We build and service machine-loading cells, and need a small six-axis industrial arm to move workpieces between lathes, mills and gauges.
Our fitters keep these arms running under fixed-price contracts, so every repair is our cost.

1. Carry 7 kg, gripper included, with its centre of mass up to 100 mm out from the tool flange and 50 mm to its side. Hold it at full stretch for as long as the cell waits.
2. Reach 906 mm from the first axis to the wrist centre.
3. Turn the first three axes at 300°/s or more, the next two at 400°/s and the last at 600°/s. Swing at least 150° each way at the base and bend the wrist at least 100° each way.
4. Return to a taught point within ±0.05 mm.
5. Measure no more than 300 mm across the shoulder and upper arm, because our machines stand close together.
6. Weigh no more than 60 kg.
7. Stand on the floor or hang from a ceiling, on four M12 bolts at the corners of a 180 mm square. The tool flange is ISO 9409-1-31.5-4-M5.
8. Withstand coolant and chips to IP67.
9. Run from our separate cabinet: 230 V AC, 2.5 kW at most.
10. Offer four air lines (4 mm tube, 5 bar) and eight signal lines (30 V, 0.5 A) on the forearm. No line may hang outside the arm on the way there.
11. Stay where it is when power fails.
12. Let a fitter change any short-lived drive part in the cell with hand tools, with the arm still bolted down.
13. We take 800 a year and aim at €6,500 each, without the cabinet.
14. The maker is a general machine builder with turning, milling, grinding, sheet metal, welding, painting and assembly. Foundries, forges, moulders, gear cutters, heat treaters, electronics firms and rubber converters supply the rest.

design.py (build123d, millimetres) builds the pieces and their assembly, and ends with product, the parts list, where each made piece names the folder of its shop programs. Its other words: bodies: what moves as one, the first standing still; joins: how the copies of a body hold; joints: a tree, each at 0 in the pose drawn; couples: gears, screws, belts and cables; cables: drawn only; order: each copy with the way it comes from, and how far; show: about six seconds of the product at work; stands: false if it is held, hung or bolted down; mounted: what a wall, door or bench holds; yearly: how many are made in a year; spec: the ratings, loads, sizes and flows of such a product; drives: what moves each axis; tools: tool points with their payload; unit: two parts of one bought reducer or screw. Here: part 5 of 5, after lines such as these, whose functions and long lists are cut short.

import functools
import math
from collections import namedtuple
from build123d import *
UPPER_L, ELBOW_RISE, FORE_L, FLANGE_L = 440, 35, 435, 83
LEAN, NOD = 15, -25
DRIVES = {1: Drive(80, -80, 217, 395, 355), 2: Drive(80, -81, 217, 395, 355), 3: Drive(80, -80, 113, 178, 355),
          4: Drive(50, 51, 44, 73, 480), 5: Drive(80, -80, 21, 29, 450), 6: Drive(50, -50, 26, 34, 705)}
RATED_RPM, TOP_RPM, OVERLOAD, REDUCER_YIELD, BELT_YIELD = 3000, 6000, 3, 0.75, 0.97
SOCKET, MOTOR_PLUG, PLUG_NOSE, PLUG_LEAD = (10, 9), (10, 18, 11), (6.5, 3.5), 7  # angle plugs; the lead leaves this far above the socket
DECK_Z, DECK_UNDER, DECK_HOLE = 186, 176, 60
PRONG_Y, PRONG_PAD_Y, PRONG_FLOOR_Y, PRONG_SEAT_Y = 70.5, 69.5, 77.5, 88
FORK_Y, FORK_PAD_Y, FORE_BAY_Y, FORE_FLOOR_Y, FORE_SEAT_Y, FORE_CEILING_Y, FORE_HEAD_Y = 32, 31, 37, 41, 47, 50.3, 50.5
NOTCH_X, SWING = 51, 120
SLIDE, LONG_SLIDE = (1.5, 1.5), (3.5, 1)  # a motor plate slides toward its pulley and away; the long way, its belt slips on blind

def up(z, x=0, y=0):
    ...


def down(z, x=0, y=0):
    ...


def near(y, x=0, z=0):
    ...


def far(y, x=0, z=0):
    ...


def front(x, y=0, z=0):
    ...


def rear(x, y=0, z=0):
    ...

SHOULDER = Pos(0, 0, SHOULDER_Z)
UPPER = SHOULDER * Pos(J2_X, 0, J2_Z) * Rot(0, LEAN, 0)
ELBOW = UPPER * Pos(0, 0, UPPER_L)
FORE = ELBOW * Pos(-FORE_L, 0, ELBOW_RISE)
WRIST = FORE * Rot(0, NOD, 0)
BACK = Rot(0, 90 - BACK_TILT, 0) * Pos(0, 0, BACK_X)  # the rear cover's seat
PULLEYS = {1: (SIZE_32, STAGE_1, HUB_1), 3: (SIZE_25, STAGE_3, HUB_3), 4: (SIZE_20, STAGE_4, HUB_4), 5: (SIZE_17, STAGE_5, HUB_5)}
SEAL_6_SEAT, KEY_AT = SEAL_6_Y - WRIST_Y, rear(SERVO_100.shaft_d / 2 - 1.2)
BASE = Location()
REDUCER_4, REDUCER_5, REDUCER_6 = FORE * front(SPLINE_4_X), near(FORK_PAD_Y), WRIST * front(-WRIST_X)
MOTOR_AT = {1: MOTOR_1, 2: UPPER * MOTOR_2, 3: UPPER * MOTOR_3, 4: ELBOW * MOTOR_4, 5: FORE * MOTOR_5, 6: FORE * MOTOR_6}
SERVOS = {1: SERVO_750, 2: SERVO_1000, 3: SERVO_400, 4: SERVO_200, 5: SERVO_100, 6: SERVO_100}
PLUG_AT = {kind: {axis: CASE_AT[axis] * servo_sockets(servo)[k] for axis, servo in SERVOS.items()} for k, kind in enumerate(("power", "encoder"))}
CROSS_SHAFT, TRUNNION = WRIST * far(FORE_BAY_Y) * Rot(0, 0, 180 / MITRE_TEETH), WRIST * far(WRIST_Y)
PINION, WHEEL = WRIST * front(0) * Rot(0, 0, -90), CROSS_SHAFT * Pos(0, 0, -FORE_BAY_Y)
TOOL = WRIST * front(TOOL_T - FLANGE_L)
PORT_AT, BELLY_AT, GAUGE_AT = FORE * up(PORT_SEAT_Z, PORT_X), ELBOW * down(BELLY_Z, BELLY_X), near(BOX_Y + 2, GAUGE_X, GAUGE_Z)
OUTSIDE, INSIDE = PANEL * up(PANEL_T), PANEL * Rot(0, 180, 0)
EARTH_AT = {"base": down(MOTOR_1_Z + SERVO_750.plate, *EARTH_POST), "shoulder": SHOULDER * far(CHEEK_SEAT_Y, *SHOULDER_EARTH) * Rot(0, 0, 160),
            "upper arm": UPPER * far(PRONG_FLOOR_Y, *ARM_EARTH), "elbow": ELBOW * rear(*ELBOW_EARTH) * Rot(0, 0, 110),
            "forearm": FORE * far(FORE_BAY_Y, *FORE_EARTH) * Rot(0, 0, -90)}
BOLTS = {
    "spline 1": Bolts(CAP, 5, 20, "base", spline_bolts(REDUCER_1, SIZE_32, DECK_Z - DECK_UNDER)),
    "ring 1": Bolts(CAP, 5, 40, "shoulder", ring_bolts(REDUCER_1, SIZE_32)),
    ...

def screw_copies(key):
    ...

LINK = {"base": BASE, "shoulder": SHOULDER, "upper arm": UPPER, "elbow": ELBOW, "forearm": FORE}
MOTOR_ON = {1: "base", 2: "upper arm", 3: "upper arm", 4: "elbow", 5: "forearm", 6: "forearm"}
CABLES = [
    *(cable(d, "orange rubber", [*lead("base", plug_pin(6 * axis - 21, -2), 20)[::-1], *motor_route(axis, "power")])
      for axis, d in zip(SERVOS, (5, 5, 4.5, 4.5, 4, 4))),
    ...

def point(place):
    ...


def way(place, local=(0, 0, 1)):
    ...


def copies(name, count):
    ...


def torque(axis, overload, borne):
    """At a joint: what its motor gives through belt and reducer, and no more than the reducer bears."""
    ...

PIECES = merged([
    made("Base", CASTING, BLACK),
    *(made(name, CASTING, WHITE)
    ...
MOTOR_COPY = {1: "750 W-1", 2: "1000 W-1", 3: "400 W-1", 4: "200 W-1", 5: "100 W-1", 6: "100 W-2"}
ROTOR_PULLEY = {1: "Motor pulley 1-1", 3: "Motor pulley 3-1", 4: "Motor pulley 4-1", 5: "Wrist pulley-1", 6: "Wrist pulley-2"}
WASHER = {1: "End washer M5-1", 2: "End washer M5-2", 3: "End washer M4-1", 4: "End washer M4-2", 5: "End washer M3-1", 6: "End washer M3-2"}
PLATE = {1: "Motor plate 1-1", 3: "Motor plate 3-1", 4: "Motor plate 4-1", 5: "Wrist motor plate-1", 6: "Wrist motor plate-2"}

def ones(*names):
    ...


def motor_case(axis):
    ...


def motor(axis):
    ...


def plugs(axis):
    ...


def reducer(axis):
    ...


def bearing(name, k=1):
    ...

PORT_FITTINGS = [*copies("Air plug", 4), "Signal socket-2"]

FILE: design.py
BODIES = {
    "base": ["Base-1"],
    "shoulder": [*ones("Shoulder", "Flexspline 1", "Sleeve 1", "Clamp ring 2", "Round gasket", "Round cover", "Stub 2", "Cable bush 2",
                       "Shoulder gasket", "Shoulder cover", "Circular spline 2", "Bearing 2 inner ring"), "O-ring 82-2", "Saddle-1",
                 "Earth terminal-2", *copies("Bonded seal", 4)],
    "upper arm": [*ones("Upper arm", "Flexspline 2", "Motor adapter", "Bearing 2 outer ring", "Lip seal 2", "Belt cover", "Cable cover",
                        "Motor plate 3", "Belt 3", "Clamp ring 3", "Circular spline 3", "O-ring 62", "Stub 3", "Cable bush 3",
                        "Bearing 3 inner ring", "Cable guide"), *motor_case(2), *motor_case(3), *plugs(2), *plugs(3), *copies("Arm gasket", 2),
                  *copies("Stop pin", 2), *copies("Stop collar", 2), *copies("Lock washer", 2), "Saddle-2", "Earth terminal-3"],
    "elbow": [*ones("Elbow", "Flexspline 3", "Bearing 3 outer ring", "Lip seal 3", "Rear gasket", "Rear cover", "Belly gasket", "Belly plate",
                    "Motor plate 4", "Cable plate", "Belt 4", "Flexspline 4", "Lip seal 4", "Screw plug"), *motor_case(4), *plugs(4), "Stop pin-3",
              "Stop collar-3", "Earth terminal-4"],
    "forearm": [*ones("Spacer", "Seal ring", "Forearm", "Circular spline 4", "O-ring 52", "Sleeve 4", "Dowel", "Port gasket", "Port plate", "Belt 5",
                      "Belt 6", "Clamp ring 5", "Circular spline 5", "O-ring 44", "Lip seal 5", "Bearing 5 outer ring"),
                *copies("Forearm gasket", 2), *copies("Forearm cover", 2), *copies("Air barb", 4), *copies("Wrist motor plate", 2), *motor_case(5),
                *motor_case(6), *plugs(5), *plugs(6), *PORT_FITTINGS, *copies("Pulley bearing outer ring", 2), "Cable bracket-2", "Earth terminal-5"],
    "wrist": [*ones("Wrist housing", "Flexspline 5", "Trunnion", "Bearing 5 inner ring", "Circular spline 6", "Gear lid", "Lip seal 6"),
              *copies("Bearing 688 outer ring", 3)],
    "flange": ones("Tool flange", "Flexspline 6"),
    **{f"input {axis}": ones(f"Wave generator {axis}", f"Pulley {axis}") for axis in PULLEYS},
    "input 6": ones("Wave generator 6", "Mitre gear", "Gear shim", "Bearing 688 inner ring") + ["Key-3"],
    "cross shaft": ["Cross shaft-1", "Mitre gear-2", "Key-1", "Key-2", "Wrist pulley-3", "End washer M3-3", "Bearing 688 inner ring-2",
                    "Bearing 688 inner ring-3"],
    **{f"rotor {axis}": [f"Rotor {MOTOR_COPY[axis]}", ROTOR_PULLEY.get(axis, "Wave generator 2-1"), WASHER[axis]] for axis in SERVOS},
}
BODIES["input 5"] += copies("Pulley bearing inner ring", 2)
for key, bolts in BOLTS.items():
    BODIES[bolts.body] += screw_copies(key)


def hinge(name, on, moves, place, limits=None):
    return {"name": name, "type": "hinge", "on": on, "moves": moves, "at": point(place), "axis": way(place), **({"range": limits} if limits else {})}


def put(names, place, travel, local=(0, 0, 1)):
    return {"put": [names] if isinstance(names, str) else names, "from": way(place, local), "travel": travel}


def bolt(key, travel=120):
    return put(screw_copies(key), BOLTS[key].places[0], travel)


def moves(names, place, *steps):
    return {"put": [names] if isinstance(names, str) else names, "path": [way(place, step) for step in steps]}


def cover(gasket_copy, cover_copy, key, place):
    return [put(gasket_copy, place, 80), put(cover_copy, place, 80), bolt(key)]


def forearm_cover_steps(k, outside, inside):
    """Its gasket has an adhesive back, and is laid in the rebate on the bench."""
    name = f"forearm cover {k}"
    return [{"group": name, "steps": [{"put": [f"Forearm cover-{k}"]}, put(f"Forearm gasket-{k}", inside, 20)]}, put(f"@{name}", outside, 80), bolt(name)]

def motor_group(axis, *more):
    place = MOTOR_AT[axis]
    return {"group": f"motor {axis}",
            "steps": [{"put": motor(axis)}, put(PLATE[axis], place, 40), bolt(f"motor {axis}", 140), put(ROTOR_PULLEY[axis], place, 40),
                      put(WASHER[axis], place, 30), bolt(f"shaft {axis}"), *more]}


def belt(axis):
    # Belts 1 and 4 go in on their motors, which stand 3.5 nearer the reducer until the belt is over its pulley; the others lie open.
    # The jack screw tensions belt 1 (0.2 N m gives 200 N). A spring balance on the motor sets the rest before their plates are
    # tightened: 150 N for belt 3, 100 N for belt 4 and 50 N in the wrist.
    return {"put": [f"Belt {axis}-1"], "in_place": "threaded"}


def plug_in(axis, *way_out):
    """Onto a motor on the bench, or by this way onto one that is in its link."""
    place, free = PLUG_AT["power"][axis], PLUG_NOSE[1] + 0.2
    steps = [way(place, (0, 0, free)), *(way(LINK[MOTOR_ON[axis]], step) for step in way_out)]
    return {"put": plugs(axis), "path": steps} if way_out else put(plugs(axis), place, 20)


def earth(link, travel=50):
    return [put(f"Earth terminal-{list(EARTH_AT).index(link) + 1}", EARTH_AT[link], travel), bolt(f"{link} earth", travel + 20)]


UP, DOWN, NEAR, FAR, AHEAD, BEHIND = up(0), down(0), near(0), far(0), ELBOW * front(0), ELBOW * rear(0)
ORDER = [
    {"put": ["Base-1"]}, put("Lip seal 1-1", UP, 30), put("Stop pin-4", UP, 40), put("Base stop collar-1", UP, 40),
    {"group": "shoulder", "steps": [{"put": ["Shoulder-1"]}, put("Sleeve 1-1", DOWN, 110), put(reducer(1), DOWN, 110), bolt("ring 1"),
                                    put("O-ring 82-1", DOWN, 60)]},
    put("@shoulder", UP, 90), bolt("spline 1", 220), put("Pulley 1-1", DOWN, 220), bolt("pulley 1", 220), *earth("base", 170),
    motor_group(1, put("Cable bracket-1", DOWN, 140), bolt("bracket 1", 140), plug_in(1), belt(1)),
    moves("@motor 1", BASE, (LONG_SLIDE[0], 0, 0), (0, 0, -24), (20.5, 0, 0), (0, 0, -160)), bolt("plate 1", 190), bolt("jack", 160),
    {"group": "upper arm", "steps": [
        {"put": ["Upper arm-1"]}, put(copies("Stop pin", 2), NEAR, 60), put(copies("Stop collar", 2), NEAR, 60), put("Motor adapter-1", NEAR, 80),
        put(reducer(2), NEAR, 80), bolt("ring 2"), put("O-ring 82-2", NEAR, 30), put(bearing("Bearing 2"), FAR, 50), put("Lip seal 2-1", FAR, 30)]},
    put("@upper arm", UPPER, 180), put("Clamp ring 2-1", NEAR, 70), bolt("spline 2"), put("Stub 2-1", FAR, 80), bolt("stub 2"),
    put(motor(2), FAR, 190), bolt("motor 2", 170), put(WASHER[2], NEAR, 110), bolt("shaft 2"),
    moves("Cable guide-1", UPPER, (0, 10, 0), (0, 0, -1.9), (0, 130, 0)), put(copies("Lock washer", 2), FAR, 140), bolt("cable guide", 160),
    plug_in(2, (0, 50, 0)), put("Cable bush 2-1", FAR, 70), bolt("bush 2"),
    {"group": "elbow", "steps": [
        {"put": ["Elbow-1"]}, put("Stop pin-3", NEAR, 50), put("Stop collar-3", NEAR, 50), put("Screw plug-1", NEAR, 40), put(reducer(3), NEAR, 60),
        bolt("ring 3"), put("O-ring 62-1", NEAR, 30), put(bearing("Bearing 3"), FAR, 40), put("Lip seal 3-1", FAR, 30),
        put(reducer(4), AHEAD, 50), bolt("ring 4"), put("Lip seal 4-1", AHEAD, 30), put("O-ring 52-1", AHEAD, 30), put("Pulley 4-1", BEHIND, 170),
        bolt("pulley 4", 170), put("Sleeve 4-1", AHEAD, 90), *cover("Belly gasket-1", "Belly plate-1", "belly plate", BELLY_AT)]},
    put("@elbow", UPPER, 160), put("Clamp ring 3-1", NEAR, 40), bolt("spline 3"), put("Stub 3-1", FAR, 60), bolt("stub 3"),
    put("Cable bush 3-1", FAR, 60), bolt("bush 3"),
    put("Pulley 3-1", NEAR, 50), bolt("pulley 3"), motor_group(3), put("@motor 3", NEAR, 150), bolt("plate 3"), belt(3),
    plug_in(3, (0, 30, 0), (0, 0, 28), (0, 70, 0)),
    motor_group(4, put("Cable plate-1", BEHIND, 110), bolt("cable plate"), plug_in(4), belt(4)),
    moves("@motor 4", ELBOW, (0, 0, LONG_SLIDE[0]), (24, 0, 0), (0, 0, -LONG_SLIDE[0]), (130, 0, 0)), bolt("plate 4", 140), *earth("elbow", 110),
    {"group": "spacer", "steps": [{"put": ["Spacer-1"]}, put("Dowel-1", AHEAD, 20)]},
    put("Seal ring-1", AHEAD, 30), put("@spacer", AHEAD, 30), bolt("spline 4", 130), put("Cable bracket-2", AHEAD, 110), bolt("bracket 4"),
    put("Forearm-1", AHEAD, 30), bolt("spacer 1"), bolt("spacer 2"),
    put("Lip seal 5-1", FAR, 30), put(bearing("Bearing 5"), FAR, 30),
    {"group": "hand reducer", "steps": [{"put": reducer(6)}, put("Tool flange-1", TOOL, 20), bolt("tool flange")]},
    {"group": "wrist", "steps": [
        {"put": ["Wrist housing-1"]}, put(bearing("Bearing 688"), REDUCER_6, 40), put("@hand reducer", REDUCER_6, 60), bolt("ring 6"),
        moves("Gear shim-1", WRIST, (18, 0, 0), (0, -60, 0)), put("Key-3", PINION * KEY_AT, 50), moves("Mitre gear-1", WRIST, (15, 0, 0), (0, -60, 0)),
        bolt("pinion", 60), put("Gear lid-1", NEAR, 40), put(reducer(5), NEAR, 40), bolt("ring 5"), put("O-ring 44-1", NEAR, 30)]},
    {"group": "clamp ring 5", "steps": [{"put": ["Clamp ring 5-1"]}, put(bearing("Pulley bearing"), NEAR, 20), put(bearing("Pulley bearing", 2), FAR, 20)]},
    put("@wrist", AHEAD, 110), put("@clamp ring 5", NEAR, 40), bolt("spline 5"), put("Pulley 5-1", NEAR, 40), bolt("pulley 5"),
    {"group": "trunnion", "steps": [
        {"put": ["Trunnion-1"]}, put("Lip seal 6-1", FAR, 20), put(bearing("Bearing 688", 2), NEAR, 20), put("Cross shaft-1", FAR, 50),
        put(bearing("Bearing 688", 3), FAR, 30), put("Key-2", CROSS_SHAFT * KEY_AT, 30), put("Mitre gear-2", NEAR, 30), bolt("wheel", 40)]},
    # The gear room lies between the gear lid and lip seal 6. It takes 40 cm3 of NLGI 0 gear grease through its port; reducer 5 is packed with its maker's.
    put("@trunnion", FAR, 60), bolt("trunnion"), bolt("grease plug", 40), moves("Key-1", CROSS_SHAFT, (1.5, 0, 0), (0, 0, 25)),
    put("Wrist pulley-3", FAR, 30), put("End washer M3-3", FAR, 30), bolt("cross shaft"),
    motor_group(5), put("@motor 5", NEAR, 110), bolt("plate 5"), plug_in(5, (0, 50, 0)), motor_group(6, plug_in(6)), put("@motor 6", FAR, 110),
    # Both pulleys of belt 6 are flanged: it goes on while its motor, not yet screwed down, stands 8 nearer the wrist.
    belt(6), bolt("plate 6"), belt(5),
    put("Saddle-1", FAR, 50), bolt("saddle 1"), put("Saddle-2", FAR, 50), bolt("saddle 2"), *earth("shoulder"), *earth("upper arm"), *earth("forearm"),
    {"group": "ports", "steps": [{"put": ["Port plate-1"]}, put(PORT_FITTINGS, PORT_AT, 30), put(copies("Air barb", 4), PORT_AT * DOWN, 20)]},
    *cover("Port gasket-1", "@ports", "port plate", PORT_AT),
    {"group": "panel", "steps": [
        {"put": ["Connector plate-1"]}, put(copies("Standoff", 6), OUTSIDE, 30), put(copies("Blind nut", 4), INSIDE, 20),
        put([*copies("Air inlet", 4), "Signal socket-1", "Main connector-1"], OUTSIDE, 40), put(copies("Panel nut", 5), INSIDE, 30),
        put(copies("Bonded seal M3", 4), OUTSIDE, 30), bolt("connector"),
        put("Battery board-1", INSIDE, 40), bolt("board"), put("Battery-1", INSIDE, 40), bolt("battery")]},
    *cover("Connector gasket-1", "@panel", "connector plate", OUTSIDE), *cover("Bottom gasket-1", "Bottom plate-1", "bottom plate", DOWN),
    put("Round gasket-1", NEAR, 80), put("Round cover-1", NEAR, 80), put(copies("Bonded seal", 4), NEAR, 20), bolt("round cover"),
    *cover("Shoulder gasket-1", "Shoulder cover-1", "shoulder cover", FAR),
    *cover("Arm gasket-1", "Belt cover-1", "belt cover", NEAR), *cover("Arm gasket-2", "Cable cover-1", "cable cover", FAR),
    *cover("Rear gasket-1", "Rear cover-1", "rear cover", ELBOW * BACK),
    *forearm_cover_steps(1, NEAR, FAR), *forearm_cover_steps(2, FAR, NEAR),
    bolt("blanking plugs 1"), bolt("blanking plugs 2"), put("Zero gauge-1", NEAR, 70), bolt("gauge"),
]

product = {
    "name": "Six-axis industrial arm, 7 kg, 906 mm",
    "yearly": 800,
    "pieces": PIECES,
    "bodies": BODIES,
    # A lip seal is sold a few tenths over its bore, and clinch parts swage the plate; both are drawn to the size of their hole
    "joins": [
        *([f"Lip seal {k}-1", housing, "press"] for k, housing in enumerate(ones("Base", "Upper arm", "Elbow", "Elbow", "Forearm", "Trunnion"), 1)),
        *([f"Bearing {k} outer ring-1", housing, "press"] for k, housing in zip((2, 3, 5), ones("Upper arm", "Elbow", "Forearm"))),
        # Low-strength anaerobic retaining compound goes into these inner rings; it sets where the bearing finds its place, and lets go when warm.
        *([f"Bearing {k} inner ring-1", shaft, "glue"] for k, shaft in zip((2, 3, 5), ones("Stub 2", "Stub 3", "Trunnion"))),
        # The same compound keeps the inner rings on pulley 5 from creeping round it under the belt's pull.
        *([ring, "Pulley 5-1", "glue"] for ring in copies("Pulley bearing inner ring", 2)),
        *([ring, housing, "press"] for ring, housing in zip(copies("Bearing 688 outer ring", 3), ones("Wrist housing", "Trunnion", "Trunnion"))),
        *([ring, "Clamp ring 5-1", "press"] for ring in copies("Pulley bearing outer ring", 2)),
        *([pin, link, "press"] for pin, link in zip(copies("Stop pin", 4), ones("Upper arm", "Upper arm", "Elbow", "Base"))),
        *([collar, pin, "press"] for collar, pin in zip([*copies("Stop collar", 3), "Base stop collar-1"], copies("Stop pin", 4))),
        *([name, motor_case(axis)[2], "press"] for axis in SERVOS for name in plugs(axis)),
        ["Dowel-1", "Spacer-1", "press"],
        *([f"Forearm gasket-{k}", f"Forearm cover-{k}", "glue"] for k in (1, 2)),  # by its acrylic adhesive back
        *([post, "Connector plate-1", "press"] for post in copies("Standoff", 6) + copies("Blind nut", 4)),
    ],
    "joints": [
        hinge("axis 1", "base", "shoulder", SHOULDER, [-170, 170]),
        hinge("axis 2", "shoulder", "upper arm", UPPER * FAR, [-130 - LEAN, 96 - LEAN]),
        hinge("axis 3", "upper arm", "elbow", ELBOW * FAR, [-65, 195]),
        hinge("axis 4", "elbow", "forearm", REDUCER_4, [-170, 170]),
        hinge("axis 5", "forearm", "wrist", FORE * FAR, [-SWING - NOD, SWING - NOD]),
        hinge("axis 6", "wrist", "flange", TOOL, [-360, 360]),
        hinge("input 1", "base", "input 1", up(DECK_Z)), hinge("input 3", "upper arm", "input 3", ELBOW * far(-PRONG_PAD_Y)),
        hinge("input 4", "elbow", "input 4", REDUCER_4),
        hinge("input 5", "forearm", "input 5", FORE * far(-FORK_PAD_Y)), hinge("input 6", "wrist", "input 6", REDUCER_6),
        hinge("cross shaft", "wrist", "cross shaft", TRUNNION),
        *(hinge(f"rotor {axis}", BOLTS[f"motor {axis}"].body, f"rotor {axis}", MOTOR_AT[axis] * (DOWN if axis in (2, 3, 5) else UP))
          for axis in SERVOS),
    ],
    "couples": [
        *({"follows": "rotor 2" if axis == 2 else f"input {axis}", "drive": f"axis {axis}", "ratio": drive.turns,
           "between": ones(f"Wave generator {axis}", f"{'Circular spline' if axis == 4 else 'Flexspline'} {axis}"), "unit": True}
          for axis, drive in DRIVES.items()),
        {"follows": "cross shaft", "drive": "input 6", "ratio": -1, "between": ["Mitre gear-2", "Mitre gear-1"]},
        *({"follows": f"rotor {axis}", "drive": f"input {axis}", "between": [ROTOR_PULLEY[axis], f"Pulley {axis}-1"], "belt": f"Belt {axis}-1"}
          for axis in PULLEYS),
        # Belt 6 runs in the forearm, so its motor turns once more for each turn of axis 5; that stands under "with" in the drives
        {"follows": "rotor 6", "drive": "cross shaft", "between": [ROTOR_PULLEY[6], "Wrist pulley-3"], "belt": "Belt 6-1"},
    ],
    "drives": [{"joint": f"axis {axis}", "by": [f"Stator {MOTOR_COPY[axis]}", f"Rotor {MOTOR_COPY[axis]}"], "rated": torque(axis, 1, drive.lasting),
                "peak": torque(axis, OVERLOAD, drive.peak), "speed": drive.speed, "brake": True, **({"with": "axis 5"} if axis == 6 else {})}
               for axis, drive in DRIVES.items()],
    "tools": [{"on": "Tool flange-1", "at": point(WRIST * front(-FLANGE_L)), "payload_kg": 7}],
    "cables": CABLES,
    "order": ORDER,
    "stands": False,
    "mounted": ["Base-1"],
    "show": [
        {"move": {"axis 1": 70, "axis 2": -65, "axis 3": -10, "axis 5": -5}, "seconds": 1.2},
        {"move": {"axis 2": -15, "axis 3": 20, "axis 5": -45, "axis 6": 180}, "seconds": 1},
        {"move": {"axis 1": -110, "axis 4": 90, "axis 5": 70, "axis 6": -180}, "seconds": 1.6},
        {"move": {"axis 2": -70, "axis 3": 15, "axis 4": 0, "axis 5": -25, "axis 6": 0}, "seconds": 1.2},
        {"move": {"axis 1": 0, "axis 2": 0, "axis 3": 0, "axis 5": 0}, "seconds": 1.2},
    ],
    "spec": {"grams": 52000, "volts": 230, "watts": 2500, "ip": 67, "mates": [["Tool flange-1", "PCD 31.5"], ["Base-1", "holes 180"]]},
}
